Kick-off: walking legs for the gait laboratory

A gait research institute wants a two-legged walking machine to test balance controllers on. It is legs only, without arms or head, and carries its computer, drives and batteries above the hips, with the electronics under a cover. Its own technicians will run and repair it. We build two a year.

What it must do:
- Walk dynamically at 1.2 km/h on a flat indoor floor. It need not run or jump.
- Stand on one leg for as long as a test lasts.
- Set each foot's place and attitude freely, lift it 120 mm with the sole level, and turn it 25 degrees outward.
- Measure all forces and moments under each foot, up to a landing at twice its weight.

Limits:
- Mass 68 kg complete.
- At most 1.6 m high with straight legs, lifting point included, and 1.5 m wide.
- It hangs from the laboratory's overhead rope, whose fitting takes a DIN 580 M16 eye. A caught fall pulls with 4.4 kN, up to 15 degrees off plumb.
- Handlers walk beside it. They need a hold, good for 100 N, away from the legs.
- 48 V motor supply, with 15 minutes of walking on batteries. The bench supply has an XT60 plug, and the stop pendant a four-pole M12 plug.
- A stop cuts motor power, but joint positions must not be lost.
- Two technicians change a leg within an hour, with the machine on its rope.

Parts and machining should stay under €120,000 a machine, with no tooling that needs a long series to pay off.

Our shop mills, turns, grinds, welds, prints, and cuts and bends sheet and tube. Outside firms cast, forge, mould, form plastics, coat and make circuit boards.

## Design

**What one leg has to carry**

A foot that can take any place and attitude needs six axes a leg, so there are twelve drives. My first mass list comes to about 80 kg, not 68, and I size the joints for that: 785 N.

Standing on one leg is the hard case. The body's middle lies 122 mm inboard of the hip, so the hip roll sees about 785 N × 0.122 m = 96 N m. With the leg leaning to bring the weight over the sole I estimate 119 N m. With the weight over the middle of the sole, 49 mm ahead of the ankle, the ankle pitch asks 785 × 0.049 = 38.5 N m. With the hip at 750 mm, as in walking, the bent knee stands 113 mm ahead of the ankle and asks 785 × (0.113 − 0.049) = 50 N m, or 44 after the lower leg's own weight.

Steps add peaks, for which I take 1.2 g, or 942 N. On the toe end of the flat sole, 140 mm ahead, that is 132 N m at the ankle. On the edge of the heel's tread, 72 mm out, it is 68 N m of ankle roll. The toe's tread is turned 6 degrees and reaches 86 mm out, which makes 81. Over the heel I estimate 133 N m at the knee.

**Axes that meet**

The three hip axes could be stacked. The roll gear's housing has a radius of 62.5 mm and the pitch gear's 57, so stacking puts about 120 mm between those axes. It would still fit under 1.6 m, but every roll would then shift the pitch axis, which the controller must unravel. I let yaw, roll and pitch meet in one point, and ankle pitch and roll in another. Thigh and shank are both 330 mm, with the ankle 130 mm above the floor.

**Gears and motors**

Flat strain wave gears at 160:1 fit inside the joints. One size for all twelve would be cheapest. Size 25 bears 67 N m rated and 135 repeated peak, which isn't enough for the hip roll. In a 1.2 g step it leaves the knee and ankle pitch only 2% on an estimated mass, too little for release. So far only the hip roll gets size 32, with 137 and 294 N m. The price decides this mix, as it does the brushed DC motors with bought drivers.

With 70% gear efficiency, the drives give:

| Axis | Drive | Rated / peak, N m | Degrees/s |
|---|---|---|---|
| Hip yaw | 110 W, belt 24:16 | 58 / 135 | 125 |
| Hip roll | 300 W, belt 36:13 | 130 / 200 | 97 |
| Hip pitch | 200 W, direct | 67 / 135 | 127 |
| Knee | 200 W, belt 1:1 | 67 / 135 | 135 |
| Ankle pitch | 300 W, belt 2:1 | 67 / 135 | 135 |
| Ankle roll | 60 W, direct | 21 / 85 | 135 |

The hip roll shows the sum: 0.42 N m × 160 × 36/13 × 0.7 = 130 N m.

A knee motor in line with its gear would start at the gear cover, 85 mm outboard of the leg's middle, and end with its encoder at 221. I lay it across the thigh instead, and a toothed belt runs down the outer side. The ankle pitch motor sits high in the shank in the same way, which keeps its mass off the foot. The hip pitch motor has no case. Its stator is bonded into the hip cross and its armature runs in two end bells. The ankle roll motor, 41 mm across, lies in a sleeve through the ankle cross.

**Joints that come apart**

Hip roll, knee and ankle pitch are forks. On the gear side a crossed roller bearing locates the joint, and opposite it a ball bearing floats. Turned trunnions bolt to the inner link. Six M5 at 10 kN each, on a 19 mm radius with friction 0.15, hold 171 N m, enough for the knee's 135. A 2 g landing asks about 239 N m of the hip roll, so its driven trunnion has eight M6 at 14 kN, which hold 319 N m, and two hardened dowels.

Bearings are pressed by their inner rings only and slide in their housings. Technicians can then open a joint without heating it.

**Links for two machines a year**

Cast thighs and shanks would need patterns for four of each a year, left and right. I mill them from 7075 billet as I-beams with 3 mm webs, and bore the bearing seats last. Yokes, crosses and feet are milled from 7075 too. The pelvis is 6061 plate, with an 8 mm floor from which the yaw housings hang. Hubs, bells, gear covers and trunnions are turned. Input shafts are 42CrMo4 with ground seats.

The foot is 160 mm wide and 270 long on its middle line, a ribbed frame round a bought six-axis force sensor. A 2 g landing on the toe gives 1,570 N and 1,570 × 0.14 = 220 N m, so I choose a sensor for 4,000 N and 250 N m. Rubber pads curve up at toe and heel.

**Rope, hold and cover**

The rope's pull must not pass through sheet metal. A milled beam carries the M16 eye and stands on two trestles, whose feet are screwed to the pelvis. At 4.4 kN the beam's pocketed section sees 2.2 kN × 97.5 mm on 1,200 mm³, about 179 MPa, where 7075 yields near 500.

Deck and bulkheads are folded 5052. Each bulkhead is also the heat sink of six drivers. A hoop of 14 × 2 mm tube runs round the machine as the handlers' hold, and the battery boxes hang under its clamps. With 100 N at its side, the tube bends over 383 mm: 38 N m on 199 mm³ is 192 MPa.

The hood could be a laminate, with hand work on each one. I form it from ABS over a single raised tool and rout the openings. Its slot passes over the eye, so it slides up the sling while the machine hangs.

**Power, stops and cables**

Two 24 V packs of 3 Ah stand in series. A stop opens the motor bus and lays a 2.2 ohm resistor across it, so the motors brake the legs as the machine sinks into its rope. Logic and encoders are fed from ahead of that cut, through converters of their own, and go on counting. No joint has a brake.

Hip roll, hip pitch and ankle roll have probes that find plumb while the machine hangs. The other axes creep to hard stops at reduced current.

Harnesses are tied to a sheet spine between the hips and then run down the inner side of thigh and shank. Every loop is tied on both links that it joins. Each leg parts from the body at four plug pairs, no two alike.

**Building and opening it**

Each leg is built aside, from yaw bearings to foot, and goes into the pelvis from below. The yaw gear, belt and motor follow from above. Then come deck, electronics, beam, hoop, batteries and hood.

To remove a leg, one parts the four plug pairs, cuts the ties on the spine and takes out six M5 under the yaw hub. The yaw gear stays shut. Its 102 mm cover comes out through a 106 mm hatch in the deck.

**Check against the brief**

- Walking at 1.2 km/h: to be tested. I estimate 120 degrees a second at the knee, which has 135.
- One-leg stand: not shown yet. At 785 N, with the hip set to 770 mm, the joints stay within their ratings, but the hip roll's estimated 119 of 130 N m leaves under a tenth. It must be worked out again with the mass of the stronger joints, and past 130 it needs a stronger motor. With the weight over the ankle and the hip at 750 mm, the knee would ask about 83 N m against 67, which it bears in a step, not as a held pose. So the controller raises the hip by 20 mm for a standing test: the knee then lies 81 mm ahead and asks at most 785 × 0.081 = 64 N m. Leaning under the body straightens the leg further, which leaves the knee room for added mass.
- Foot's place and attitude: met within the joints' ranges, with six axes a leg, except where one leg would meet the other.
- Foot lift: met. Under the hip, with the hip at 750 mm, the 45 degree ankle allows 153 mm, where 120 are asked.
- Foot turn: met, 30 degrees outward for the 25 needed.
- Foot forces: missed. The sensor bears a landing on the middle of the toe, at 220 of its 250 N m, but the joints don't. On the tread's front corner, 157 mm out, a landing straight down already makes 247, so a sideways push there can exceed the rating. The sensor needs a higher one, to be worked out with that push and the final mass; a taller sensor would raise the ankle.
- Mass: missed, about 80 kg. The billet links and the drives cost the difference. I see no cheap way to save 12 kg: can the institute take 80 or more, and does a caught fall then still pull with 4.4 kN?
- Height: met, 1,410 of 1,600 mm on straight legs. Width: met, 1,338 of 1,500 mm.
- Caught fall: about 179 MPa in the beam with a plumb pull; the slanting pull and the whole frame are to be tested by proof load.
- 100 N on the hoop: the tube bears it; the clamps on the sheet deck are to be tested.
- Supply and plugs: met, at 48 V, with an inlet for the XT60 plug and a four-pole M12 socket for the pendant.
- Battery time: 3 Ah at about 10 A gives 18 minutes; to be tested.
- Stop: motor power is cut and positions are kept; to be tested.
- Leg change within an hour: to be tested.
- Price: not costed. It serves the choice of gears, motors, milled links and hood tool. Whether that tool pays off at two machines a year must be costed with the rest before release.

At 1.2 g the knee and ankle pitch stand at 98% of their gears' repeated peak, so this machine must never run or jump. A 2 g landing asks 220 N m of the ankle pitch on the toe and 133 × 2 / 1.2 = 222 of the knee over the heel, but their trunnions hold 171. With the hip over the ankle, the toe loads the hip pitch nearly as much as the ankle, and its gear bears 135. All three joints need gears, drives and fastenings sized for it, which add mass and so load every joint; the ankle roll, at 81 of 85 N m in a 1.2 g step, must be checked again with it. A 2 g landing on the toe's outer corner already asks 1,570 × 0.086 = 135 N m of the ankle roll, all of its gear's repeated peak and more than the 85 its motor holds, so it needs a stronger gear and motor as well. The hip roll's driver, set to 200 N m, must be set above the 239 that a 2 g landing asks, within its gear's 294. The toe's inner corner lies 147 mm ahead of the ankle, and a step on that corner alone would ask 138 N m, over the peak of 135, and a 2 g landing there 1,570 × 0.147 = 231. The stronger ankle must bear that too; until then the controller must keep the weight off the corner. The gear ratings must be checked against the seller's table before ordering. One leg rolled inward alone meets the other foot at 6 to 8 degrees, though the joint allows 20, and the controller has to prevent that.

**Open points**

The model that follows still lacks:
- Stronger hip pitch, knee, ankle pitch and ankle roll: holds up release.
- The hip roll driver's higher limit: holds up release.
- The larger force sensor: holds up release.

design.py (build123d, millimetres) builds the pieces and their assembly, and ends with product, the parts list, where each made piece names the folder of its shop programs. Its other words: bodies: what moves as one, the first standing still; joins: how the copies of a body hold; joints: a tree, each at 0 in the pose drawn; stops: copies that meet at the end of a range; couples: gears, screws, belts and cables; order: each copy with the way it comes from, and how far; show: about six seconds of the product at work; yearly: how many are made in a year; spec: the ratings, loads, sizes and flows of such a product; drives: what moves each axis; balances: it walks, flies, swims or balances; harnesses: wires and cables with their ends, holds and runs, cut to length. Part 1 of 5:

FILE: design.py
"""The robot faces -y and its left leg stands at +x. Links are drawn for the left leg, hanging straight
about their upper joint. Pieces of a gear stage are drawn along z, outward from the face that the
stage's trunnion is bolted to."""

from collections import defaultdict, namedtuple
from contextlib import contextmanager
from functools import cache, partial
from math import acos, asin, atan2, cos, degrees, hypot, pi, radians, sin, sqrt, tan

from build123d import *


# ---------------------------------------------------------------- skeleton and pose
HIP_X, THIGH_L, SHANK_L, ANKLE_H = 122, 330, 330, 130
HIP_Z = 750
STRIDE = {"left": 36, "right": -90}  # each ankle's y
RANGES = {  # from the straight leg; outward, forward, bent and toe up are positive
    "hip yaw": (-15, 30), "hip roll": (-20, 30), "hip pitch": (-30, 80),
    "knee": (0, 100), "ankle pitch": (-20, 45), "ankle roll": (-20, 20),
}
# Hard stops lie just past the ranges: the yoke against a screw head under its housing (yaw), the thigh's barrel on the yoke's bevel (roll), the
# thigh's back on the facet of the yoke's barrel (pitch), the knee stop on the thigh, and the ankle cross on a pin in the shank.
# The axes are zeroed while the robot hangs. Hip roll, hip pitch and ankle roll have probes that switch where the leg hangs plumb.
# Yaw, knee and ankle pitch, which then lift 3 N m at most, creep to their stops while LIMIT holds the drivers to a third of the rated current.
OVERRUN = 2

# ---------------------------------------------------------------- fits and screws
LEAD_IN, EDGE_BREAK, RUN_OUT = 0.5, 0.3, 3
SLIP, WIDE_SLIP, PRESS = 0.03, 0.08, 0.03  # off a spigot; off a large one; on a pressed shaft
NIP, FINE_NIP = 0.02, 0.006  # on keys and pins; on pressed bearing rings (k5)
END_FLOAT = 0.3  # behind the second bearing of a shaft or fork
SHIM_T = 0.5  # as fitted: a laminated shim is peeled until its flange nips the bearing rings by 0.03
GAP = 1  # between pieces that pass each other
DEEP_R, POCKET_R, FINE_R = 10.5, 6.5, 3.5  # inside corners left by the 20, 12 and 6 mm mills
# Cap screws are of class 12.9, and every thread in metal gets medium threadlocker, as do the dowels. Gear rings and covers are laid in flange sealant.
PITCH = {3: 0.5, 4: 0.7, 5: 0.8, 6: 1, 8: 1.25, 16: 2}
CLEAR = {3: 3.4, 4: 4.5, 5: 5.5, 6: 6.6}
COUNTERBORE = {3: 6.2, 4: 7.6, 5: 9.2, 6: 10.8}
CAP_HEAD = {3: (5.5, 3, 2.5), 4: (7, 4, 3), 5: (8.5, 5, 4), 6: (10, 6, 5)}  # ISO 4762: across, high, key
BUTTON_HEAD = {3: (5.7, 1.65, 2), 4: (7.6, 2.2, 2.5), 5: (9.5, 2.75, 3)}  # ISO 7380
NUT, THIN_NUT_H = {3: (5.5, 2.4), 4: (7, 3.2)}, 1.5  # ISO 4032: across flats, high; ISO 4035 M3
WASHER = {3: (3.2, 9, 0.8), 4: (4.3, 12, 1), 5: (5.3, 15, 1.2)}  # DIN 9021: bore, across, thick
CLINCH, CLINCH_SHANK, CLINCH_ROOM = {4: (5.4, 7.9, 2), 5: (6.4, 8.7, 2)}, 0.9, 9  # hole, across, high
DOWEL_D, DOWEL_L, DOWEL_SUNK = 4, 12, 6


# ---------------------------------------------------------------- bearings
class Bearing(namedtuple("Bearing", "name bore split outside width grams")):
    """A bearing is pressed by its inner ring only; its outer ring slides in an H6 seat."""

    @property
    def journal(self):
        return self.bore + FINE_NIP

    @property
    def seat(self):
        return self.outside


ROLLER = Bearing("crossed roller bearing CRBS 508, 50 x 66 x 8, sealed", 50, 57, 66, 8, 84)
IDLER = Bearing("ball bearing 6810-2Z C3, 50 x 65 x 7", 50, 55, 65, 7, 52)
HIP_ROLLER = Bearing("crossed roller bearing CRBS 808, 80 x 96 x 8, sealed", 80, 87, 96, 8, 122)
HIP_IDLER = Bearing("ball bearing 6816-2Z C3, 80 x 100 x 10", 80, 87, 100, 10, 150)
YAW_BALL = Bearing("thin-section angular contact ball bearing, 100 x 116 x 8, shielded, of a matched back-to-back pair", 100, 106, 116, 8, 110)
SMALL = Bearing("BEARING 6800", 10, 12.9, 19, 5, 5)  # 2RS: its seals keep the gears' grease in
ARMATURE_BALL = Bearing("BEARING 6802", 15, 17.9, 24, 5, 7)
RACE_GAP, LIP = 0.4, 5  # on the diameter: between the rings; a housing's shoulder

# ---------------------------------------------------------------- gear stages; heights are those of size 25
EFFICIENCY, RING_W, WAVE_BORE, TOOTH_PLAY = 0.7, 12, 12, 0.2
BEARING_Z, FLOOR_Z, FLANGE_Z, PILOT_BEARING_Z, INNER_RING_Z, SPIGOT_Z = 4, 17, 18, 19, 25, 26.5
WAVE_Z, WAVE_W, RING_HEAD_Z, OUTER_RING_Z, BARREL_Z = 29, 17, 32, 38, 47
SHOULDER_Z = BEARING_Z + ROLLER.width
COVER_Z = OUTER_RING_Z + RING_W
COVER_T, COVER_BOSS_D, COVER_BOSS_H, SHAFT_WAY = 5, 28, 2, 16
COVER_TOP = COVER_Z + COVER_T
CAP_D, CAP_BORE, CAP_DEPTH = 62, 56, 4  # grease cap of the directly driven stages
THRUST_T, THRUST_W, FLEX_FLOAT = 0.5, 4, 0.25  # a hard washer stops each end of the flexspline
RETAINER_D, RETAINER_T, RETAINER_PCD, RETAINER_ROOM, RETAINER_NIP, RETAINER_THREAD = 80, 3, 73, 81, 0.15, 5
PILOT_D, PILOT_H, TRUNNION_PCD, TRUNNION_THREAD, SHOULDER_D = 26, 3, 38, 9, 55
IDLE_Z, IDLE_SHOULDER_D, IDLE_BORE = 14, 54, 20
COLLAR_D, COLLAR_T, NECK_D, SPACER_L, END_SHORT = 16, 1.5, 12.5, 4, 0.5
WAVE_KEY, PULLEY_KEY = (4, 12, 2.5), (3, 8, 1.8)  # DIN 6885: wide and high, long, sunk


class Gear(namedtuple("Gear", "kind size ratio rated peak d bore ring_w pcd screws barrel_r cover_pcd lift grams")):
    """A flat strain wave gear of the wide kind with two ball rows (FR), and its barrel. It stands further out than size 25 by lift."""

    @property
    def rise(self):
        """How much further out its cover, pulley and motor stand."""
        return self.lift + 2 * (self.ring_w - RING_W)

    @property
    def ring_holes(self):
        return bolt_circle(self.pcd, self.screws)

    @property
    def cover_holes(self):
        return bolt_circle(self.cover_pcd, self.screws, 180 / self.screws)

    def piece(self, name):
        return f"{self.kind} {name}".strip().capitalize()


# Rated and repeated peak torque in N m. A flat set's peak grows with its ratio: size 25 bears 91 at 100:1 and 135 at 160:1, or 172 in a shock
GEAR, GEAR_RPM = Gear("", 25, 160, 67, 135, 85, 63, RING_W, 75, 6, 51, 94, 0, (205, 230, 30, 185)), 3600
HEEL_GEAR = GEAR._replace(kind="heel")
ROLL_GEAR = Gear("roll", 32, 160, 137, 294, 110, 83, 14, 100, 8, 62.5, 118, 6, (400, 430, 50, 330))
RING_D, INNER_RING_D, BARREL_R = GEAR.d, GEAR.d - GAP, GEAR.barrel_r

# ---------------------------------------------------------------- T5 belts and motors
BELT_PITCH, BELT_W, BELT_BACK, PITCH_LINE = 5, 10, 1, 0.85
PULLEY_Z, PULLEY_W, PULLEY_FLANGE, FLANGE_OVER = COVER_TOP + SPACER_L, 13, 1, 2.5
GROOVE_TOP, GROOVE_ROOT, GROOVE_DEPTH = 3, 1.8, 1.2
BELTS = {  # length, teeth at the motor and at the gear; a tooth bears 24 N
    "Yaw belt": (410, 16, 24), "Roll belt": (350, 13, 36), "Knee belt": (510, 20, 20), "Ankle belt": (550, 13, 26),
}
TWICE_FLANGED = ("Yaw belt", "Roll belt")  # these go on with the motor's pulley; the others slide over a plain pulley at the gear
MOTOR_VOLTS, PEAK_AMPS = 46, 16  # what a driver gives from 48 V; its current limit, for one second
ROLL_PEAK = 200  # N m; the hip roll's driver is set lower


class Motor(namedtuple("Motor", "d length flange holes screw shaft key end watts rated peak rpm ohms grams")):
    """rpm is the speed without load, and peak lies under the stall torque."""

    @property
    def torque_constant(self):
        return MOTOR_VOLTS / (self.rpm * pi / 30)

    @property
    def amps(self):
        return round(self.rated / self.torque_constant, 1)


# On one leg, with 785 N over the middle of the sole, 49 ahead of the ankle, in N m asked / rated: hip roll 119 / 130, knee 44 / 67,
# ankle pitch 39 / 67. At 1.2 g, asked / peak: hip roll 143 / 200, knee over the heel 133 / 135, ankle on the toe 132 / 135, ankle roll
# on the edge 68 / 85. Walking at 1.2 km/h asks 120 degrees a second of the knee, which has 135.
MOTOR_41 = Motor(41, 111, 0, 30, 3, 8, 2, 3, 60, 0.19, 0.76, 3600, 4.2, 550)
MOTOR_50 = Motor(50, 108, 58, 46, 4, 8, 2, 3, 300, 0.42, 1.2, 7200, 0.25, 1100)  # ironless, with rare-earth magnets
MOTOR_54 = Motor(54, 95, 58, 46, 4, 7, 2, 3, 110, 0.35, 1.1, 5000, 1.6, 950)
MOTOR_76 = Motor(76, 110, 78, 64, 5, 10, 3, 4, 200, 0.64, 1.9, 4400, 0.7, 1900)
PITCH_MOTOR = Motor(62, 98, 0, 0, 0, 16, 0, 5, 200, 0.64, 1.9, 3400, 1.1, 1250)
MOTOR_SEAT_Z, MOTOR_FLANGE_T, MOTOR_SLIDE, MOTOR_ROOM, MOTOR_STUB = 53, 5, 3, 3.5, 12
ENCODER_D, ENCODER_L, FRONT_BELL_L = 35, 26, 10
ROLL_MOTOR_SEAMS, BRUSH_CAP_D, BRUSH_CAP_Z, BRUSH_CAP_SLOT = (-6, -52, -67), 12, -59.5, (7, 1.5)
TENSION_SCREW_L = 30  # M3, through the pelvis's back wall: it draws the yaw motor along its slots
SOCKET_H, SOCKET_DEPTH, SOCKET_WALL = 8, 6.5, 1.2
PLUG_8, PLUG_4, PLUG_2 = (13.2, 7.2), (7.2, 7.2), (4.2, 7.2)  # mouths of Micro-Fit sockets
MOTOR_PLUG, MOTOR_PLUG_DEPTH, BRUSH_PLUG = (10, 26.8), 9.5, (10.2, 7.2)  # Mini-Fit 2x6; Micro-Fit 2x3
ROLL_MOTOR_Z, ROLL_PILOT_D, ROLL_PILOT_H, ROLL_HEAD_Z = 19, 20, 2, 23


def centres(belt):
    """The distance at which a belt of stock length runs tight on its two pulleys."""
    length, small, large = BELTS[belt]
    free = length - BELT_PITCH * (large + small) / 2
    return (free + sqrt(free**2 - 2 * (BELT_PITCH * (large - small) / pi) ** 2)) / 4


# ---------------------------------------------------------------- pelvis and hip yaw; heights over the hip's centre
YAW_Z, HUB_Z, HUB_TOP, HUB_SHOULDER_D, HUB_PCD = 135, 11, 30, 105, 90
HUB_PILOT_D, HUB_RECESS, HUB_SCREW_SPREAD = 60, 5, 30  # three screws on each side of the yoke, where a key reaches them from below
YAW_RACES_TOP = HUB_Z + 2 * YAW_BALL.width
O_RING_CORD, O_RING_Z, O_RING_GROOVE = 2, 33.8, (87.3, 2.7)  # it shuts the upright gear's grease in
HOUSING_D, HOUSING_PCD, HOUSING_SPIGOT_D, HOUSING_LOW = 142, 132, 122, 8
PELVIS_FLOOR, PELVIS_TOP, PELVIS_WALL, PELVIS_RIM_T, HIP_FLOOR_T = YAW_Z + HUB_TOP, 213, 3, 8, 8  # a 1.2 g step gives the floor under 60 MPa
PELVIS_HIP_R, PELVIS_MOTOR_R, PELVIS_ROOT_R, MOTOR_SHELF_Y, MOTOR_SHELF_T = 83, 52, 4, 94, 6
YAW_MOTOR_ANGLE = 25  # inboard of straight behind
YAW_MOTOR_AT = (HIP_X - centres("Yaw belt") * sin(radians(YAW_MOTOR_ANGLE)), centres("Yaw belt") * cos(radians(YAW_MOTOR_ANGLE)))
PELVIS_RIM = [(182, -100, 20), (210, -40, 40), (210, 50, 40), (180, 112, 30), (74, 209, 30)]
PELVIS_BOLTS, BULKHEAD_BOLTS = [(50, -92), (46, 201.5)], [(168, -85), (168, 100)]
CABLE_SLOT, SPINE, SPINE_Y, SPINE_T, SPINE_SCREWS = (12, 46, -72, 88), (24, 21), (-56, 80), 1.5, [(0, -22), (0, 54)]

# ---------------------------------------------------------------- hip yoke and cross
CROSS_X, CROSS_Y, CROSS_FLAT, CROSS_R, BELL_PCD, BELL_HEAD_Z = 52, 40, 28, 39, 70, 12
YOKE_TOP, YOKE_DISC_T, YOKE_BOX_TOP, YOKE_HALF, YOKE_ARCH, YOKE_ARCH_R = YAW_Z + HUB_Z, 8, 142, 33, 77, 16
YOKE_RING_R, YOKE_RING_Z, YOKE_MOUTH_D, YOKE_BROW_Y = 45, 18, 80, -46
YOKE_FRONT_WAIST, YOKE_REAR_WAIST, YOKE_SEAT_LOW, YOKE_BARREL_Y = 17, 22, 75, 59.5
YOKE_VENTS = [(-28, 30, 100, 126), (46, 88, 96, 128)]  # air for the roll motor
YOKE_POCKET, YOKE_POST, YOKE_TIE = (-26, 26, 62, 82), (29, 96), (37, 95)  # behind the belt; on the brow; on the flank
YAW_STOP_R = 63.5
YAW_STOP_LEAD = degrees(asin((YOKE_HALF + CAP_HEAD[6][0] / 2) / YAW_STOP_R)) + OVERRUN  # from the yoke's middle to a stop screw
ROLL_MOTOR_H = centres("Roll belt")
BELL_ROOM_D, OUTER_BELL_SEAT_Z, OUTER_BELL_WAY, INNER_BELL_SEAT_Z, INNER_BELL_Z, INNER_BELL_D = 54, 14, 21, 6, 17, 86
STATOR_BORE, ARMATURE_D, ARMATURE, COMMUTATOR_D, COMMUTATOR_END, BRUSH = 53, 52, (-22, 42), 34, -44, (10, 12, -34)
BRUSH_SOCKET_R, BRUSH_WAY, ENCODER_SOCKET_R = 24, 17.5, 24.5
STATOR_SHOULDER_D, STATOR_PIN_X = 58, 45  # the stator stops on the shoulder, its notch over the pin
SHAFT_SEAL = (15, OUTER_BELL_WAY, 3)  # between the gear's grease and the brushes
PITCH_ENCODER_L, PITCH_ENCODER_PCD, PITCH_ENCODER_FOOT, ENCODER_SHAFT, DISC_D, DISC_Z, DISC_L = 16, 44, 2, 8, 26, 3, 9
# Each hip probe sees metal on one side of plumb and a recess on the other, so it tells the way home from any pose
HIP_PROBE_L, PROBE_GAP, CAM_DEPTH = 18, 0.3, 1.2  # set by thread to half of its range on aluminium
ROLL_PROBE_Z, ROLL_PROBE_ANGLE, ROLL_CAM_R = (FLANGE_Z + INNER_RING_Z) / 2 + ROLL_GEAR.lift, 45, (ROLL_GEAR.d - GAP) / 2
HIP_PROBE_REACH, PITCH_PROBE_R, GREASE_PLUG_L = ROLL_GEAR.barrel_r - ROLL_CAM_R - PROBE_GAP, 53.5, 6
HIP_BRACKET, HIP_BRACKET_T, HIP_BRACKET_SCREW, HIP_TIE_H = [(7, 41), (7, 25), (30, 25), (30, 51), (6, 59)], 7, (17, 30), 42

# ---------------------------------------------------------------- thigh
HIP_BARREL_R, HIP_COVER_PCD, THIGH_FORK_IN = 57, 105, -68
THIGH_IN, THIGH_OUT, THIGH_FLARE, THIGH_STEP = -40, 86, (-70, -116), (-250, -274)
THIGH_BROW, THIGH_BACK = (-77, -58), [(20, 0), (20, -175, 80), (32, -THIGH_L)]
THIGH_ARCH, THIGH_ARCH_R, THIGH_LIP_Y = 76, 26, -47
KNEE_X, KNEE_ROOM, KNEE_NOTCH, KNEE_LIP_Y = 30, 56, 34, -42
KNEE_MOTOR_Y, KNEE_SEAT, KNEE_POCKET_X = -24, (81, 85), 50
KNEE_MOTOR_Z = -THIGH_L + sqrt(centres("Knee belt") ** 2 - KNEE_MOTOR_Y**2)
KNEE_POCKET = [(-71, -80), (-64.5, -169), (17, -169), (17, -80)]
WEB_T, THIGH_BAY, BAY_R = 3, [(-62, -176, 20), (-54, -262, 11), (23, -262, 11), (17, -176, 11)], 20
TOOLING_HOLES = [(y, z) for y in (-38, 2) for z in (-195, -245)]
THIGH_WINDOW, THIGH_WINDOW_R, THIGH_WINDOW_Y = (6, 64, -250, -135), 13, -40
THIGH_VENTS = [(-22, 66, -148, -102), (16, 68, -247, -190)]  # in the back flange
GUARD_W, GUARD_END, GUARD_T, GUARD_LIP, GUARD_LIFT = 56, 22, 1, 11, 20
KNEE_BELT_LEAN = degrees(atan2(-KNEE_MOTOR_Y, KNEE_MOTOR_Z + THIGH_L))
GUARD_POSTS, POST_THREAD = (64.5, 158.5), 8  # up the belt from the knee

# ---------------------------------------------------------------- shank
ANKLE_X, LUG_R, SHANK_FRONT, SHANK_BACK, SHANK_SHOULDER, SHANK_IN = 42, 33, -48, 26, -58, -36
SHANK_OUT = ANKLE_X + MOTOR_SEAT_Z
SHANK_CALF, SHANK_WAIST, SHANK_FORK, SHANK_STRUT, SHANK_SHIN = -152, (-27, -238), -288, (70, -255), (-34, -270)
SHANK_ARCH, SHANK_ARCH_R, NECK_HOLE = 69, 34, (-42, 20, -56, -32)
LUG_POCKET, LUG_POCKET_Y = (-15.5, 15.5, -28, 16), -25
ANKLE_MOTOR_Y, SHANK_POCKET, SHANK_SKIN = -11, (-27, 88, -141, -62), 3
ANKLE_MOTOR_Z = -SHANK_L + sqrt(centres("Ankle belt") ** 2 - ANKLE_MOTOR_Y**2)
SHANK_BAY = [(-45.5, -145), (-32.5, -256), (23, -256), (23, -145)]
SHANK_WINDOW = [(27, -150), (27, -232), (46, -252), (66, -252), (86, -150)]
STOP_HALF, STOP_T, STOP_R, STOP_Z, STOP_SCREWS = 28, 8, 5.5, (-10, 33), (-17, 0, 17)

# ---------------------------------------------------------------- ankle
ANKLE_Y, ANKLE_FLAT, ANKLE_HUB_R, ANKLE_TOP, ANKLE_PAD = 44, 27, 28, 34, 8
SLEEVE_END, SLEEVE_BORE, SLEEVE_TAIL_D, SLEEVE_NOTCH = -103, 43, 48, (5, 6)  # the outer probes meet the notch just past the range
SLEEVE_KEY, SLEEVE_KEY_H = (6, 45, 2), 4  # DIN 6885-3, the low form: wide, long, sunk; 44 MPa on its flank at the roll's peak
SLEEVE_PITCH, SLEEVE_NUT_D, SLEEVE_NUT_T, SPANNER_HOLE = 1.5, 60, 6, (2.5, 4)
ANKLE_POST, ANKLE_TIE_LEAN, PIVOT_TIE_LEAN = (38.5, -15), 20, 30
STOP_PIN_D, STOP_PIN_L, STOP_PIN_LEAN = 8, 20, 38  # ISO 8734; toe up, the cross's back meets it so far above its middle
FOOT_RING_R, FOOT_RING_Y, FOOT_NECK_R, FOOT_BARREL_Y = 37, (-47, -37), 41, 53
FOOT_STEM, FOOT_BRIDGE, FOOT_BASE, FRONT_BEARING_Y = 21, -44, -62, FOOT_RING_Y[0] + GAP + IDLER.width
BRIDGE_POCKET, BRIDGE_DIP = (-15, 15, -24, 36), 12  # under the cross
PLATE_T, PLATE_SCREWS, PLATE_PILOT_D, PLATE_PILOT_H = 8, (16, 42), 18, 2
SENSOR_D, SENSOR_H, SENSOR_TOP_PCD, SENSOR_LOW_PCD, SENSOR_SOCKET_H = 80, 46, 40, 66, 16  # 250 N m; a 2 g landing on the toe asks 220
YOKE_DOWEL, SENSOR_DOWEL = (0, -30), (0, 30)
PROBE_ANGLES, PROBE_Y, PROBE_R, PROBE_L, PROBE_PITCH = (-26, 0, 26), -56, SLEEVE_TAIL_D / 2 + PROBE_GAP, 26, 0.5
BRACKET_R, BRACKET_SPAN, BRACKET_W, BRACKET_T, BRACKET_LOW, BRACKET_SCREWS = (38, 43), 38, 14, 3, -58, [(-8, -52), (8, -52)]

# ---------------------------------------------------------------- foot; heights over the floor
FOOT_W, HEEL_Y, TOE_Y, FOOT_TOP, PAD_T, PAD_W, FOOT_CORNER = 160, 85, -185, 37, 5, 144, 12
TOE_SKEW, TOE_START, TOE_R, TOE_T, INSTEP_Y = 6, -140, 65, 7, -45  # the toe's curve comes nearer toward the outer edge
HEEL_START, HEEL_R, HEEL_TOP_Y = 42, 65, 70
TOE_PAD, HEEL_PAD = (54, 38), (4, 36)  # flat length, degrees of curve
SENSOR_SEAT = ANKLE_H + FOOT_BASE - PLATE_T - SENSOR_H
SEAT_T, SOLE_T, SEAT_HOLE, HEEL_DIP = 4, 2.5, 46, 23
FOOT_POCKETS = [(-21, 21, -132, -44), (24, 77, -126, -84), (24, 77, -74, -38), (-77, -24, -136, -81), (-77, -24, -78, -38), (44, 77, -35, 41), (-77, -44, -35, 41)]
HEEL_POCKETS, LEAD_WAY = [(-77, -27, 44, 67), (-24, 24, 44, 67), (27, 77, 44, 67)], 22

# ---------------------------------------------------------------- hood; heights over its lower edge
HOOD_Z, HOOD_H, HOOD_R, HOOD_T, HOOD_DRAFT = 922, 377, 38, 2.5, 1
HOOD_HALF, HOOD_BACK, NOSE_Y = 361, 300, -303
NOSE_HALF, SHOULDER_Y, BROW_H, BROW_SLOPE = 230, -168, 202, 32.5  # between the centres of the rounded edges
CORNER_NOTCH, RAIL_NOTCH, REAR_NOTCH = (250, -160, 39), (24, 22), (190, 112)
WINDOW, WINDOW_R, WINDOW_T, WINDOW_H, WINDOW_LAP = (424, 165), 28, 3, 101, (34, 24)
WINDOW_SCREWS, BROW_SCREW = [(-194, 50), (194, 50)], (-226, 200)
KNOB, KNOB_NECK, KNOB_SHANK = (12, 7.5), (6, 5), 5  # DIN 464 M3: the window is pulled open by these screws
WINDOW_SWING, MAGNET_D, MAGNET_T = 178.5, 20, 2  # magnets in the hood draw the nuts of these screws and keep it shut
HINGE_X, HINGE_W, HINGE_LEAF, HINGE_T, HINGE_KNUCKLE, HINGE_HOLES = 108, 44, 17, 1.5, 6, (14, 11)
HINGE_PIN, NUT_WAY = (HINGE_KNUCKLE / 2, WINDOW_T + HINGE_T / 2), 8
PANEL, PANEL_R, PANEL_T, PANEL_AT = (384, 316), 14, 1, (58, 181)
VENT, VENT_Y, VENT_CHAIN = (16, 284), 146, (40, 32, 9)
PANEL_SCREWS, HOOD_SCREW_Y, HOOD_SCREW_H = [(20, 319), (150, 256)], (-34, 150), 66
EYE_Y, EYE_Z, EYE_H, EYE_OUT, EYE_IN, EYE_SEAT, EYE_COLLAR, EYE_SHANK, EYE_BOSS = 28, 1308, 62, 63, 35, 35, 10, 27, 38  # DIN 580 M16
EYE_WAY = (78, 44)  # the hood slides over the eye and up the sling, so the robot hangs while it is serviced

# ---------------------------------------------------------------- frame
DECK_Z, DECK_T = HIP_Z + PELVIS_TOP, 2.5
DECK_TOP = DECK_Z + DECK_T
DECK_EDGE, DECK_TAB, DECK_REAR = [(230, -272, 10), (340, -170, 10), (340, 284, 25)], (50, 38), (180, 68)
DECK_WAY, DECK_WAY_Y = (88, 162), 7
DECK_WINDOWS = [(15, 122, -256, -108), (20, 125, 236, 268), (196, 322, -160, -70), (196, 322, -52, 22), (196, 322, 68, 186)]
GEAR_HATCH, MOTOR_HATCH = 106, 82  # the yaw gears are opened, and their belts and motors set and changed, through these
BULKHEAD_X, BULKHEAD_T, BULKHEAD_Y, BULKHEAD_H, BULKHEAD_EAVES, BULKHEAD_FOOT = 181, 2, (-125, 215), 309, 292, 26
FRONT_ARM, REAR_ARM = (-236, 25, 70), (271, 45, 100)  # reach to the rails: y, height at the tip and at the root
BULKHEAD_WAY, BULKHEAD_WAY_H, BATTERY_WAY = (60, 36), 28, (224, 21)
BULKHEAD_VENT, BULKHEAD_VENT_PITCH = (76, 70), 100  # behind the leg board
# Beam and trestles lead the rope's pull from the eye to four screws in the pelvis. A fall caught at 4.4 kN, 15 degrees off plumb, gives them 200 MPa of 500.
BEAM_W, BEAM_H, BEAM_SCREW_Y, BEAM_POCKET, BEAM_HEAD_SUNK = 44, 20, 12, (60, 152, 15, 16), 6.5
TRESTLE_T, TRESTLE_H, TRESTLE_LEG, TRESTLE_FOOT, TRESTLE_HEAD, TRESTLE_THREAD = 16, BULKHEAD_H - 2 * BULKHEAD_T, 11, 12, 25, 15
RAIL_D, RAIL_WALL, RAIL_X, RAIL_Y, RAIL_Z, RAIL_R = 14, 2, 662, (-215, 250), 925, 72
RAIL_MID, RAIL_PLUG_L, RAIL_PLUG_PLAY = sum(RAIL_Y) / 2, 40, 0.25
HOOP_WAY = [[0, 0, -200], [0, -85, 0], [0, 0, -760]]  # it is passed up over the hanging legs
CLAMP_X, CLAMP_L, CLAMP_W, CLAMP_SCREW_Y, CLAMP_SLIT = 270, 18, 38, 13, 1
ARM_CLAMP_X = BULKHEAD_BOLTS[0][0]
BOX_X, BOX_Y, BOX_Z, BOX, BOX_T, LID_T = 299, 18, 814, (114, 520, 98), 1, 1.5
BOX_TOP = BOX_Z + BOX[2]
BOX_SCREW_Y, BOX_SCREW_H, LID_TAB, LID_TIP = 155, 44, (50, 66), (25, 10)  # the tabs' tips lean in and lead the box on
BAYONET, BAYONET_W, BAYONET_H, BAYONET_PIN_L = 8, 4.6, 70, 6  # the box slides forward on four pins and hangs on them; end for end, they butt on the tabs
BAYONET_Y = [way * BOX_SCREW_Y + LID_TAB[0] / 2 - BAYONET / 2 for way in (1, -1)]
LID_WINDOW, LID_WINDOW_Y = (66, 150), (-110, 65)
BATTERY, BATTERY_Y, BATTERY_FEET, BATTERY_PLUG_Y = (60, 210, 94), 122, (20, 90), 212  # the plug stands over the lid, where a hand reaches it
GROMMET_HOLE, GROMMET_BORE, GROMMET_D, GROMMET_LIP = 25, 19, 30, 1.5

# ---------------------------------------------------------------- electronics
DRIVER, DRIVER_Z, DRIVER_PITCH, DRIVER_SCREW, POWER_PLUG_Y, COMMAND_PLUG_Y = (25, 129, 76), 1082, 52, 50, -24, 38
DRIVER_MID = sum(BULKHEAD_Y) / 2
DRIVER_Y = [-85, -33, 19, 89, 132, 175]  # every screw stands clear of the trestle's legs
COMMAND_X = [(k - 2.5) * DRIVER_PITCH for k in range(len(DRIVER_Y))]  # their sockets on the leg board
BOARD_T, BOARD_HOLE, STANDOFF_D, STANDOFF_L = 1.6, 3.2, 4.2, 10
LEG_BOARD, LEG_BOARD_Z = (310, 90), 1208
LEG_BOARD_HOLES = [(x, y) for x in (-149, -52, 52, 149) for y in (-39, 39)]
POWER_BOARD, TRAY_Y, TRAY_Z = (260, 130), 256, 1110  # it stands behind the yaw motors' hatches and faces forward, its y downward
TRAY_H, TRAY_T, TRAY_LIP, TRAY_EAR, TRAY_SCREWS = 144, 1.5, 10, (56, 63), [(203, -18), (203, 18)]
TRAY_WINDOWS, TRAY_WINDOW_H = [(6, 114), (136, 162)], 96
POWER_BOARD_HOLES = [(x, y) for y, row in {59: (-124, -55, 0, 55, 124), 0: (124,), -59: (-124, -28, 28, 124)}.items() for x in row]  # near fuses and relays
MEGA_FITS = {"J3": (12, 64, -54, 0), "J4": (12, -64, -54, 0), "J6": (2, 0, 30, 90), "J9": (2, 106, 55, -90)}  # pins, x, y, turn
MEGA_PEGS, MEGA_PEG_D = {2: (3.5, -5.6), 12: (16.7, -5.6)}, 1.8  # from the middle of a Mega-Fit header
COMPUTER, COMPUTER_Y, COMPUTER_FEET, COMPUTER_EAR, COMPUTER_PORT = (260, 160, 132), -180, (140, 60), 2, (90, 100)
MOUNT_D, MOUNT_H, MOUNT_THREAD = 15, 15, 5.5
SWITCH_X = {"Inlet": -63, "Main switch": -21, "Pendant socket": 21, "Stop switch": 63}
SWITCH_H, SWITCH_HOLE, SWITCH_BODY = 44, 22.4, (30, 30, 36)  # IEC 60947-5-1, 22 mm
GYRO, GYRO_AT, GYRO_FEET, GYRO_PLUG_H = (56, 42, 44), (100, -75), (34, 14), 30
TIE_MOUNT, TIE_FLOOR, TIE_THREAD, YOKE_TIE_LEAN, TIE_POSTS = (16, 10, 7), 2, 6, 45, {"Hip tie post": 25, "Ankle tie post": 55}
THIGH_TIES, SHANK_TIES = {(THIGH_FORK_IN, 6, -63): 35, (THIGH_IN, -50, -172.5): 0}, [(-15, -66), (-36, -139)]  # place: lean
CALF_TIE, FOOT_TIE, FOOT_TIE_LEAN = (16, -257), (65, -79, 24), 30
RISER_TIE, BUS_WAY = (DRIVER_MID, 120), (DRIVER_MID - DRIVER_PITCH, 120)
DECK_TIES = {"inner": (100, 66), "outer": (250, DRIVER_MID), "feed": (120, 115), "supply": (142, BATTERY_WAY[0]), "battery": (236, BATTERY_WAY[0])}
SPINE_TIES, SPINE_TIE_H = {"roll": -46, "pitch": 2, "trunk": 38, "yaw": 70}, 12
BUNDLES = {  # across, at each tie mount
    "deck inner": 20, "deck outer": 23, "deck feed": 14, "riser": 8, "spine roll": 10, "spine pitch": 6, "spine trunk": 15, "spine yaw": 8,
    "yoke motor": 8, "yoke probe": 3, "cross motor": 5, "cross sensors": 6,
    "thigh 1": 15, "thigh 2": 13, "shank 1": 13, "shank 2": 10, "ankle pivot": 7, "ankle": 7, "calf": 6, "foot": 6,
}


# ================================================================ sketches and features
def side_plane(x):
    """Sketch in (y, z); it faces +x."""
    return Plane.YZ.offset(x)


def front_plane(y):
    """Sketch in (x, z); it faces -y."""
    return Plane.XZ.offset(-y)


def level(z):
    return Plane.XY.offset(z)


def facing(origin, way, x_dir=(0, 0, 1)):
    return Plane(origin, x_dir=x_dir, z_dir=way)


def under(z):
    return facing((0, 0, z), (0, 0, -1), (1, 0, 0))


def polar(r, angle):
    return r * cos(radians(angle)), r * sin(radians(angle))


def bolt_circle(d, count, first=0):
    return [polar(d / 2, first + 360 * k / count) for k in range(count)]


def four(x, y):
    return [(x, y), (-x, y), (-x, -y), (x, -y)]


def both_sides(half):
    """A list of places, followed by its mirror image in x."""
    return [*half, *[(-x, *rest) for x, *rest in reversed(half)]]


def corner_at(sketch, spot):
    return min(sketch.vertices(), key=lambda v: hypot(v.X - spot[0], v.Y - spot[1]))


def anticlockwise(points):
    area = sum(a[0] * b[1] - a[1] * b[0] for a, b in zip(points, points[1:] + points[:1]))
    return points if area > 0 else points[::-1]


def outline(plane, corners, discs=(), blend=0):
    """A polygon of (u, v) or (u, v, radius), joined with discs (u, v, r); blend rounds its hollow corners."""
    with BuildSketch(plane) as sketch:
        Polygon(*anticlockwise([c[:2] for c in corners]), align=None)
        for corner in corners:
            if len(corner) > 2:
                fillet(corner_at(sketch, corner), corner[2])
        for u, v, r in discs:
            with Locations((u, v)):
                Circle(r)
        if blend:
            face = sketch.face()
            hollow = [v for v in sketch.vertices() if sum(face.is_inside((v.X + du, v.Y + dv, 0)) for du, dv in bolt_circle(0.2, 72, 1)) > 38]
            fillet(hollow, blend)
    return sketch.sketch


def patch(plane, u0, u1, v0, v1, radius=0):
    """A rectangle between its limits."""
    return outline(plane, [(u, v, radius) if radius else (u, v) for u, v in ((u0, v0), (u1, v0), (u1, v1), (u0, v1))])


def centred(plane, size, radius=0, at=(0, 0)):
    return patch(plane, at[0] - size[0] / 2, at[0] + size[0] / 2, at[1] - size[1] / 2, at[1] + size[1] / 2, radius)


def disc(plane, r, at=(0, 0)):
    with BuildSketch(plane) as sketch:
        with Locations(at):
            Circle(r)
    return sketch.sketch


def slot(plane, length, width):
    with BuildSketch(plane) as sketch:
        SlotOverall(length, width)
    return sketch.sketch


def wrapped(plane, discs):
    """What a taut band round the discs (u, v, r), listed anticlockwise, encloses."""
    pairs = list(zip(discs, discs[1:] + discs[:1]))
    normals = [degrees(atan2(b[1] - a[1], b[0] - a[0]) - acos((a[2] - b[2]) / hypot(b[0] - a[0], b[1] - a[1]))) for a, b in pairs]

    def rim(circle, angle):
        return Vector(*circle[:2]) + Vector(*polar(circle[2], angle))

    with BuildSketch(plane) as sketch:
        with BuildLine():
            for (a, b), arrive, leave in zip(pairs, normals, normals[1:] + normals[:1]):
                Line(rim(a, arrive), rim(b, arrive))
                ThreePointArc(rim(b, arrive), rim(b, arrive + (leave - arrive) % 360 / 2), rim(b, leave))
        make_face()
    return sketch.sketch


def turned(*corners):
    """The half section of a turned piece, from (diameter, z) or (diameter, z, chamfer)."""
    with BuildSketch(Plane.XZ) as sketch:
        Polygon(*anticlockwise([(d / 2, z) for d, z, *_ in corners]), align=None)
        for d, z, *size in corners:
            if size:
                chamfer(corner_at(sketch, (d / 2, z)), size[0])
    return sketch.sketch


def ring(bore_d, outside, z0, z1, edge=EDGE_BREAK):
    return turned((bore_d, z0, edge), (outside, z0, edge), (outside, z1, edge), (bore_d, z1, edge))


def cut(sketch, amount, both=False):
    extrude(sketch, amount, both=both, mode=Mode.SUBTRACT)


def trim(sketch):
    """Keeps what lies within the sketch, seen along its normal."""
    extrude(sketch, 1000, both=True, mode=Mode.INTERSECT)


def drill(face, spots, d, depth):
    with Locations(*[face.location * Pos(*spot) for spot in spots]):
        Cylinder(d / 2, depth, align=(Align.CENTER, Align.CENTER, Align.MAX), mode=Mode.SUBTRACT)


def tap(face, spots, size, engaged):
    """Blind threads that run three pitches past the screw's tip."""
    drill(face, spots, size, engaged + 3 * PITCH[size])


def counterbore(face, spots, size, sunk, depth):
    drill(face, spots, CLEAR[size], depth)
    drill(face, spots, COUNTERBORE[size], sunk)


def bore(face, d, depth):
    """A seat with its lead-in."""
    drill(face, [(0, 0)], d, depth)
    with Locations(face.location):
        Cone(d / 2, d / 2 + LEAD_IN, LEAD_IN, align=(Align.CENTER, Align.CENTER, Align.MAX), mode=Mode.SUBTRACT)


def flange(start, end, t, height, angle=90, tip=None):
    """Folds a flange up from the sheet's edge, which has the sheet on its left; the inside radius is t. tip is a further bend and its leg."""
    along = Vector(*end) - Vector(*start)
    across = facing((*start, 0), -along.normalized(), (along.Y, -along.X, 0))
    centre, lean = Vector(0, 2 * t), -90
    with BuildSketch(across) as section:
        with BuildLine():
            Line((0, t), (0, 0))
            for bend, length in [(angle, height - 2 * t), *([tip] if tip else [])]:
                leg = Vector(*polar(length, lean + bend + 90))
                ends = [CenterArc(centre, r, lean, bend) @ 1 for r in (2 * t, t)]
                ends = [Line(spot, spot + leg) @ 1 for spot in ends]
                centre, lean = centre + leg, lean + bend
            Line(*ends)
        make_face()
    extrude(section.sketch, along.length, dir=along.normalized())


RING_HOLES = GEAR.ring_holes
RETAINER_HOLES = bolt_circle(RETAINER_PCD, 6)
Fastening = namedtuple("Fastening", "screw length holes dowels")  # of a trunnion
DRIVE_JOINT = Fastening(5, 16, bolt_circle(TRUNNION_PCD, 6, 30), bolt_circle(TRUNNION_PCD, 1))  # at 10 kN a screw, friction carries 170 N m
ROLL_JOINT = Fastening(6, 25, bolt_circle(TRUNNION_PCD, 8, 22.5), bolt_circle(TRUNNION_PCD, 2, 90))  # at 14 kN, 320 N m; a 2 g landing asks 239
IDLE_JOINT = DRIVE_JOINT._replace(holes=four(*DRIVE_JOINT.holes[0]), dowels=[])
IDLE_TIES = {side: (0, -side * TRUNNION_PCD / 2) for side in (1, -1)}  # ahead of either ankle's axis
BELL_HOLES = bolt_circle(BELL_PCD, 6, 30)
HUB_HOLES, HUB_DOWELS = both_sides([polar(HUB_PCD / 2, k * HUB_SCREW_SPREAD) for k in (-1, 0, 1)]), bolt_circle(HUB_PCD, 2, 90)
YAW_STOPS = [polar(YAW_STOP_R, 90 + end + way * YAW_STOP_LEAD) for way, end in zip((-1, 1), RANGES["hip yaw"])]
STOP_PIN_AT = polar((ANKLE_FLAT + STOP_PIN_D / 2) / cos(radians(STOP_PIN_LEAN)), STOP_PIN_LEAN - RANGES["ankle pitch"][1] - OVERRUN)
HOUSING_HOLES = bolt_circle(HOUSING_PCD, 8)
HIP_COVER_HOLES = bolt_circle(HIP_COVER_PCD, 6, 30)
ENCODER_HOLES = bolt_circle(PITCH_ENCODER_PCD, 2, 90)
ROLL_MOTOR_HOLES = bolt_circle(MOTOR_41.holes, 4, 45)
TENSION_EDGE = facing((MOTOR_54.flange / 2, 0, MOTOR_FLANGE_T / 2), (1, 0, 0))
TENSION_THREAD = TENSION_SCREW_L - PELVIS_MOTOR_R + (MOTOR_54.flange + MOTOR_SLIDE) / 2
TENSION_SEATS = {
    side: facing((side * YAW_MOTOR_AT[0], YAW_MOTOR_AT[1] + PELVIS_MOTOR_R, YAW_Z + MOTOR_SEAT_Z + MOTOR_FLANGE_T / 2), (0, 1, 0)) for side in (1, -1)}
SENSOR_TOP_HOLES = bolt_circle(SENSOR_TOP_PCD, 4, 45)
SENSOR_LOW_HOLES = bolt_circle(SENSOR_LOW_PCD, 4, 45)
GYRO_HOLES = [(GYRO_AT[0] + x, GYRO_AT[1] + y) for x, y in four(*GYRO_FEET)]
CENTRE = [(0, 0)]


def motor_holes(motor):
    return four(motor.holes / 2, motor.holes / 2)


def gear_barrel(stage, gear=GEAR):
    """A link's room for a gear: ring seat, bearing seat with its shoulder, and the threads of retainer and cover."""
    mouth, floor = stage.offset(BARREL_Z + gear.rise), SHOULDER_Z - RETAINER_NIP
    bore(mouth, gear.d, BARREL_Z + gear.rise - FLOOR_Z - gear.lift)
    drill(mouth, CENTRE, RETAINER_ROOM, BARREL_Z + gear.rise - floor)
    bore(stage.offset(floor), ROLLER.seat, floor - BEARING_Z)
    drill(stage.offset(BEARING_Z), CENTRE, ROLLER.outside - LIP, BEARING_Z)
    tap(stage.offset(floor), RETAINER_HOLES, 3, RETAINER_THREAD)
    tap(mouth, gear.cover_holes, 4, 8)


def idler_seat(stage, face_z):
    bore(stage.offset(face_z), IDLER.seat, face_z - BEARING_Z + END_FLOAT)
    drill(stage.offset(BEARING_Z), CENTRE, IDLER.outside - LIP, BEARING_Z)


def trunnion_seat(face, joint):
    bore(face, PILOT_D, PILOT_H + LEAD_IN)
    tap(face, joint.holes, joint.screw, TRUNNION_THREAD)
    if joint.dowels:
        drill(face, joint.dowels, DOWEL_D - 0.01, DOWEL_SUNK + GAP)


def motor_seat(face, motor, depth):
    drill(face, CENTRE, motor.d + MOTOR_ROOM, depth)
    tap(face, motor_holes(motor), motor.screw, 11)


# ================================================================ made pieces: gear stages
ROLL_STAGE, HEEL_STAGE = facing((0, CROSS_Y, 0), (0, 1, 0), (1, 0, 0)), facing((0, ANKLE_Y, 0), (0, 1, 0))
KNEE_STAGE, ANKLE_STAGE = facing((KNEE_X, 0, -THIGH_L), (1, 0, 0)), facing((ANKLE_X, 0, -SHANK_L), (1, 0, 0))
PILOT_SEAT = [(SMALL.seat, SPIGOT_Z, LEAD_IN), (SMALL.seat, PILOT_BEARING_Z - END_FLOAT), (SHAFT_WAY, PILOT_BEARING_Z - END_FLOAT)]
COVER_HUB = [  # a cover's middle, with the input shaft's outer bearing
    (COVER_BOSS_D, COVER_TOP), (COVER_BOSS_D, COVER_TOP + COVER_BOSS_H, LEAD_IN), (SHAFT_WAY, COVER_TOP + COVER_BOSS_H),
    (SHAFT_WAY, COVER_TOP), (SMALL.seat, COVER_TOP), (SMALL.seat, COVER_Z, LEAD_IN),
]
COVER_CAP = [  # a cover's middle, closed
    (CAP_D, COVER_TOP), (CAP_D, COVER_TOP + COVER_BOSS_H, GAP), (0, COVER_TOP + COVER_BOSS_H),
    (0, COVER_Z + CAP_DEPTH), (CAP_BORE, COVER_Z + CAP_DEPTH), (CAP_BORE, COVER_Z, LEAD_IN),
]


def raised(corners, height):
    return [(d, z + height, *edge) for d, z, *edge in corners]


def ring_flange(gear):
    """What carries a gear's inner ring."""
    return raised([(gear.d - GAP, INNER_RING_Z, EDGE_BREAK), (gear.bore - SLIP, INNER_RING_Z), (gear.bore - SLIP, SPIGOT_Z, EDGE_BREAK)], gear.lift)


def roller_journal(gear):
    return [(ROLLER.journal, SHOULDER_Z), (SHOULDER_D, SHOULDER_Z), *raised([(SHOULDER_D, FLANGE_Z), (gear.d - GAP, FLANGE_Z, EDGE_BREAK)], gear.lift)]


def make_drive_trunnion(gear=GEAR, joint=DRIVE_JOINT):
    top = SPIGOT_Z + gear.lift
    with BuildPart() as trunnion:
        revolve(turned(
            (SHAFT_WAY, -PILOT_H), (PILOT_D - SLIP, -PILOT_H, LEAD_IN), (PILOT_D - SLIP, 0), (ROLLER.journal, 0, LEAD_IN),
            *roller_journal(gear), *ring_flange(gear), *raised(PILOT_SEAT, gear.lift)), Axis.Z)
        counterbore(level(top), joint.holes, joint.screw, top - joint.length + TRUNNION_THREAD, top)
        drill(under(0), joint.dowels, DOWEL_D + 0.02, top if joint == DRIVE_JOINT else DOWEL_SUNK + GAP)
        drill(level(INNER_RING_Z + gear.lift), gear.ring_holes, 4, INNER_RING_Z - FLANGE_Z)
    return trunnion.part


def make_roll_drive_trunnion():
    """The recess in its rim lies inboard; the roll probe reads its upper end."""
    plain, low, floor = make_drive_trunnion(ROLL_GEAR, ROLL_JOINT), FLANGE_Z + ROLL_GEAR.lift, ROLL_CAM_R - CAM_DEPTH
    span = ROLL_PROBE_ANGLE - degrees(sqrt(CAM_DEPTH * (2 * FINE_R - CAM_DEPTH)) / ROLL_CAM_R)
    with BuildPart() as trunnion:
        add(plain)
        with BuildSketch(level(low)):
            with BuildLine(mode=Mode.PRIVATE):
                path = CenterArc((0, 0), floor + FINE_R, 180 - span, 2 * span)
            SlotArc(path, 2 * FINE_R)
        extrude(amount=INNER_RING_Z - FLANGE_Z, mode=Mode.SUBTRACT)
    return trunnion.part


def make_idle_trunnion():
    shoulder = BEARING_Z + IDLER.width
    with BuildPart() as trunnion:
        revolve(turned(
            (IDLE_BORE, -PILOT_H, LEAD_IN), (PILOT_D - SLIP, -PILOT_H, LEAD_IN), (PILOT_D - SLIP, 0), (IDLER.journal, 0, LEAD_IN),
            (IDLER.journal, shoulder), (IDLE_SHOULDER_D, shoulder), (IDLE_SHOULDER_D, IDLE_Z, LEAD_IN), (IDLE_BORE, IDLE_Z, LEAD_IN)), Axis.Z)
        counterbore(level(IDLE_Z), IDLE_JOINT.holes, IDLE_JOINT.screw, IDLE_Z - IDLE_JOINT.length + TRUNNION_THREAD, IDLE_Z)
        tap(level(IDLE_Z), IDLE_TIES.values(), 3, TIE_THREAD)
    return trunnion.part


def make_bearing_spacer(bearing=ROLLER, length=BEARING_Z):
    with BuildPart() as spacer:
        revolve(ring(bearing.bore + 0.1, bearing.bore + LIP, 0, length), Axis.Z)
    return spacer.part


def make_hip_bearing_spacer():
    return make_bearing_spacer(HIP_ROLLER)


def make_sleeve_spacer():
    return make_bearing_spacer(IDLER, -FRONT_BEARING_Y - ANKLE_FLAT)


def make_bearing_retainer():
    """Clamps a crossed roller bearing's outer ring."""
    with BuildPart() as retainer:
        revolve(ring(ROLLER.outside - LIP, RETAINER_D, 0, RETAINER_T), Axis.Z)
        drill(level(RETAINER_T), RETAINER_HOLES, CLEAR[3], RETAINER_T)
    return retainer.part


def make_thrust_washer(gear=GEAR, t=THRUST_T):
    with BuildPart() as washer:
        extrude(disc(level(0), gear.bore / 2 - TOOTH_PLAY), t)
        drill(level(t), CENTRE, gear.bore - 2 * THRUST_W, t)
    return washer.part


def make_roll_thrust_washer():
    return make_thrust_washer(ROLL_GEAR)


def make_yaw_thrust_washer():
    """Lies on the hub's floor and carries the upright flexspline."""
    return make_thrust_washer(t=SPIGOT_Z - INNER_RING_Z + THRUST_T)


def barrel_cover(gear, middle):
    with BuildPart() as cover:
        revolve(turned(*raised([
            (gear.d, BARREL_Z, LEAD_IN), (2 * gear.barrel_r, BARREL_Z, LEAD_IN), (2 * gear.barrel_r, COVER_TOP, LEAD_IN), *middle, (gear.d, COVER_Z)], gear.rise)), Axis.Z)
        drill(level(COVER_TOP + gear.rise), gear.ring_holes + gear.cover_holes, CLEAR[4], COVER_TOP - BARREL_Z)
    return cover.part


def make_gear_cover():
    return barrel_cover(GEAR, COVER_HUB)


def make_roll_gear_cover():
    return barrel_cover(ROLL_GEAR, COVER_HUB)


def make_heel_cover():
    return barrel_cover(HEEL_GEAR, COVER_CAP)


def keyway(shaft_d, z, key):
    """DIN 6885, P9: the key sits tight."""
    width, length, sunk = key
    cut(slot(facing((shaft_d / 2 - sunk, 0, z), (1, 0, 0)), length, width - NIP), width)

def make_input_shaft(stock=0, gear=GEAR):
    """The outer bearing slides over the pulley's seat to its own. Stock is what the seats keep for grinding."""
    journal, tail, wave, pulley = SMALL.journal + stock, PILOT_BEARING_Z + gear.lift, WAVE_Z + gear.lift, PULLEY_Z + gear.rise
    end, step, inner = pulley + PULLEY_W - END_SHORT, WAVE_Z + WAVE_W + gear.rise - END_SHORT, tail + SMALL.width
    seat, outer = journal if stock else SMALL.bore - NIP, COVER_TOP + gear.rise
    with BuildPart() as shaft:
        revolve(turned(
            (0, tail), (journal, tail, LEAD_IN), (journal, inner), (NECK_D, inner),
            (NECK_D, wave - COLLAR_T), (COLLAR_D, wave - COLLAR_T), (COLLAR_D, wave),
            (WAVE_BORE - SLIP, wave), (WAVE_BORE - SLIP, step, EDGE_BREAK), (journal, step),
            (journal, outer), (seat, outer), (seat, end, LEAD_IN), (0, end)), Axis.Z)
        keyway(WAVE_BORE, wave + WAVE_W / 2, WAVE_KEY)
        keyway(SMALL.journal, pulley + PULLEY_W / 2, PULLEY_KEY)
        tap(level(end), CENTRE, 4, 7)
    return shaft.part


def make_roll_input_shaft(stock=0):
    return make_input_shaft(stock, ROLL_GEAR)


def make_shaft_spacer():
    """Its narrow end bears on a bearing's inner ring, its wide end on the wave generator or the pulley."""
    hole = SMALL.bore + 0.1
    with BuildPart() as spacer:
        revolve(turned((hole, 0), (COLLAR_D, 0), (COLLAR_D, COLLAR_T, EDGE_BREAK), (NECK_D, COLLAR_T), (NECK_D, SPACER_L), (hole, SPACER_L)), Axis.Z)
    return spacer.part


# ================================================================ made pieces: pelvis and hip
def make_pelvis():
    def tray(z, inset):
        hip, motor = (HIP_X, 0, PELVIS_HIP_R - inset), (*YAW_MOTOR_AT, PELVIS_MOTOR_R - inset)
        return wrapped(level(z), both_sides([hip, motor]))

    def part_of_tray(z, inset, y, keep):
        room = tray(0, inset)
        with BuildSketch(level(z)) as sketch:
            add(room)
            split(bisect_by=front_plane(y), keep=keep)
            fillet(sketch.vertices().filter_by_position(Axis.Y, y - GAP, y + GAP), DEEP_R)
        return sketch.sketch

    underside, shelf = PELVIS_FLOOR - HIP_FLOOR_T, YAW_Z + MOTOR_SEAT_Z
    with BuildPart() as pelvis:
        extrude(outline(level(PELVIS_TOP), both_sides(PELVIS_RIM)), -PELVIS_RIM_T)
        extrude(tray(PELVIS_TOP, 0), shelf - MOTOR_SHELF_T - PELVIS_TOP)
        extrude(part_of_tray(underside, 0, MOTOR_SHELF_Y + PELVIS_WALL, Keep.TOP), shelf - MOTOR_SHELF_T - underside)
        cut(tray(shelf, PELVIS_WALL), PELVIS_TOP - shelf)
        cut(part_of_tray(PELVIS_FLOOR, PELVIS_WALL, MOTOR_SHELF_Y, Keep.TOP), shelf - PELVIS_FLOOR)
        fillet(pelvis.edges().filter_by_position(Axis.Z, PELVIS_FLOOR - GAP, PELVIS_FLOOR + GAP), PELVIS_ROOT_R)
        for side in (1, -1):
            floor = Plane((side * HIP_X, 0, PELVIS_FLOOR))
            bore(floor.offset(-HIP_FLOOR_T).rotated((180, 0, 0)), HOUSING_SPIGOT_D, HIP_FLOOR_T)
            drill(floor, HOUSING_HOLES, CLEAR[5], HIP_FLOOR_T)
            seat = Plane((side * YAW_MOTOR_AT[0], YAW_MOTOR_AT[1], shelf))
            drill(seat, CENTRE, MOTOR_54.d + MOTOR_ROOM, MOTOR_SHELF_T)
            drill(seat, motor_holes(MOTOR_54), MOTOR_54.screw, MOTOR_SHELF_T)
            drill(TENSION_SEATS[side], CENTRE, CLEAR[3], 2 * PELVIS_WALL)
            cut(patch(level(underside), side * CABLE_SLOT[0], side * CABLE_SLOT[1], *CABLE_SLOT[2:], DEEP_R), HIP_FLOOR_T)
        cut(patch(level(underside), -CABLE_SLOT[1], CABLE_SLOT[1], *CABLE_SLOT[2:], DEEP_R), HIP_FLOOR_T - PELVIS_WALL)
        drill(level(PELVIS_FLOOR), SPINE_SCREWS, CLEAR[4], PELVIS_WALL)
        drill(level(PELVIS_TOP), both_sides(PELVIS_BOLTS + BULKHEAD_BOLTS), 6, PELVIS_RIM_T)
        drill(level(PELVIS_TOP), GYRO_HOLES, CLINCH_ROOM, PELVIS_RIM_T)
    return pelvis.part


def make_cable_spine():
    """A channel between the hips; the legs' cables hang from its sides."""
    t, half = SPINE_T, SPINE[0] / 2 - 2 * SPINE_T
    with BuildPart() as spine:
        extrude(patch(level(0), -half, half, *SPINE_Y), t)
        for way in (1, -1):
            flange(*[(way * half, y) for y in SPINE_Y[::way]], t, SPINE[1])
        drill(level(t), SPINE_SCREWS, CLEAR[4], t)
        drill(side_plane(SPINE[0] / 2), [(y, SPINE_TIE_H) for y in SPINE_TIES.values()], CLEAR[3], SPINE[0])
    return spine.part


def make_yaw_hub():
    """The leg is screwed to it from below, and comes off with the gear left shut."""
    shoulder = YAW_RACES_TOP + SHIM_T
    with BuildPart() as hub:
        revolve(turned(
            (SHAFT_WAY, HUB_Z + HUB_RECESS), (HUB_PILOT_D, HUB_Z + HUB_RECESS), (HUB_PILOT_D, HUB_Z, LEAD_IN),
            (YAW_BALL.journal, HUB_Z, LEAD_IN), (YAW_BALL.journal, shoulder), (HUB_SHOULDER_D, shoulder), (HUB_SHOULDER_D, HUB_TOP, LEAD_IN),
            (INNER_RING_D, HUB_TOP, LEAD_IN), (INNER_RING_D, INNER_RING_Z), (SMALL.seat, INNER_RING_Z, LEAD_IN), *PILOT_SEAT[1:]), Axis.Z)
        tap(level(INNER_RING_Z), RING_HOLES, 4, 7)
        tap(under(HUB_Z), HUB_HOLES, 5, 8)
        drill(under(HUB_Z), HUB_DOWELS, DOWEL_D + 0.02, DOWEL_SUNK + GAP)
    return hub.part


def make_yaw_housing():
    """Holds the yaw bearings under the pelvis's floor, with stop threads for either leg; a turned piece of its own."""
    face, top, spigot, lip = HUB_TOP - HIP_FLOOR_T, HUB_TOP - LEAD_IN, HOUSING_SPIGOT_D - WIDE_SLIP, YAW_BALL.outside - LIP
    with BuildPart() as housing:
        revolve(turned(
            (lip, HOUSING_LOW, EDGE_BREAK), (HOUSING_D, HOUSING_LOW, GAP), (HOUSING_D, face, LEAD_IN), (spigot, face), (spigot, top, LEAD_IN),
            (YAW_BALL.seat, top, LEAD_IN), (YAW_BALL.seat, HUB_Z), (lip, HUB_Z)), Axis.Z)
        drill(level(face), HOUSING_HOLES, 5, face - HOUSING_LOW)
        drill(level(face), both_sides(YAW_STOPS), 6, face - HOUSING_LOW)
    return housing.part


def make_yaw_barrel(grooved=True):
    """Its spigot clamps the yaw bearings' outer rings through a shim; its O-ring runs on the gear's inner ring. It stays on while the gear is opened."""
    nose, room, brim = YAW_RACES_TOP + SHIM_T, HUB_SHOULDER_D + 4 * GAP, HUB_TOP + COVER_T
    with BuildPart() as barrel:
        revolve(turned(
            (RING_D, HUB_TOP + GAP, LEAD_IN), (room, HUB_TOP + GAP), (room, nose), (YAW_BALL.seat - WIDE_SLIP, nose, LEAD_IN),
            (YAW_BALL.seat - WIDE_SLIP, HUB_TOP), (HOUSING_D, HUB_TOP, LEAD_IN), (HOUSING_D, brim, LEAD_IN),
            (2 * BARREL_R, brim), (2 * BARREL_R, BARREL_Z, LEAD_IN), (RING_D, BARREL_Z, LEAD_IN)), Axis.Z)
        if grooved:
            drill(level(O_RING_Z + O_RING_GROOVE[1] / 2), CENTRE, *O_RING_GROOVE)
        tap(level(BARREL_Z), GEAR.cover_holes, 4, 8)
        drill(level(brim), HOUSING_HOLES, CLEAR[5], COVER_T)
    return barrel.part


def roll_port(way):
    """On the yoke's barrel: the inboard one takes the roll probe, and the gear is greased through the other."""
    x, z = polar(1, ROLL_PROBE_ANGLE)
    return facing((0, CROSS_Y + ROLL_PROBE_Z, 0), (way * x, 0, z), (0, 1, 0)).offset(ROLL_GEAR.barrel_r)
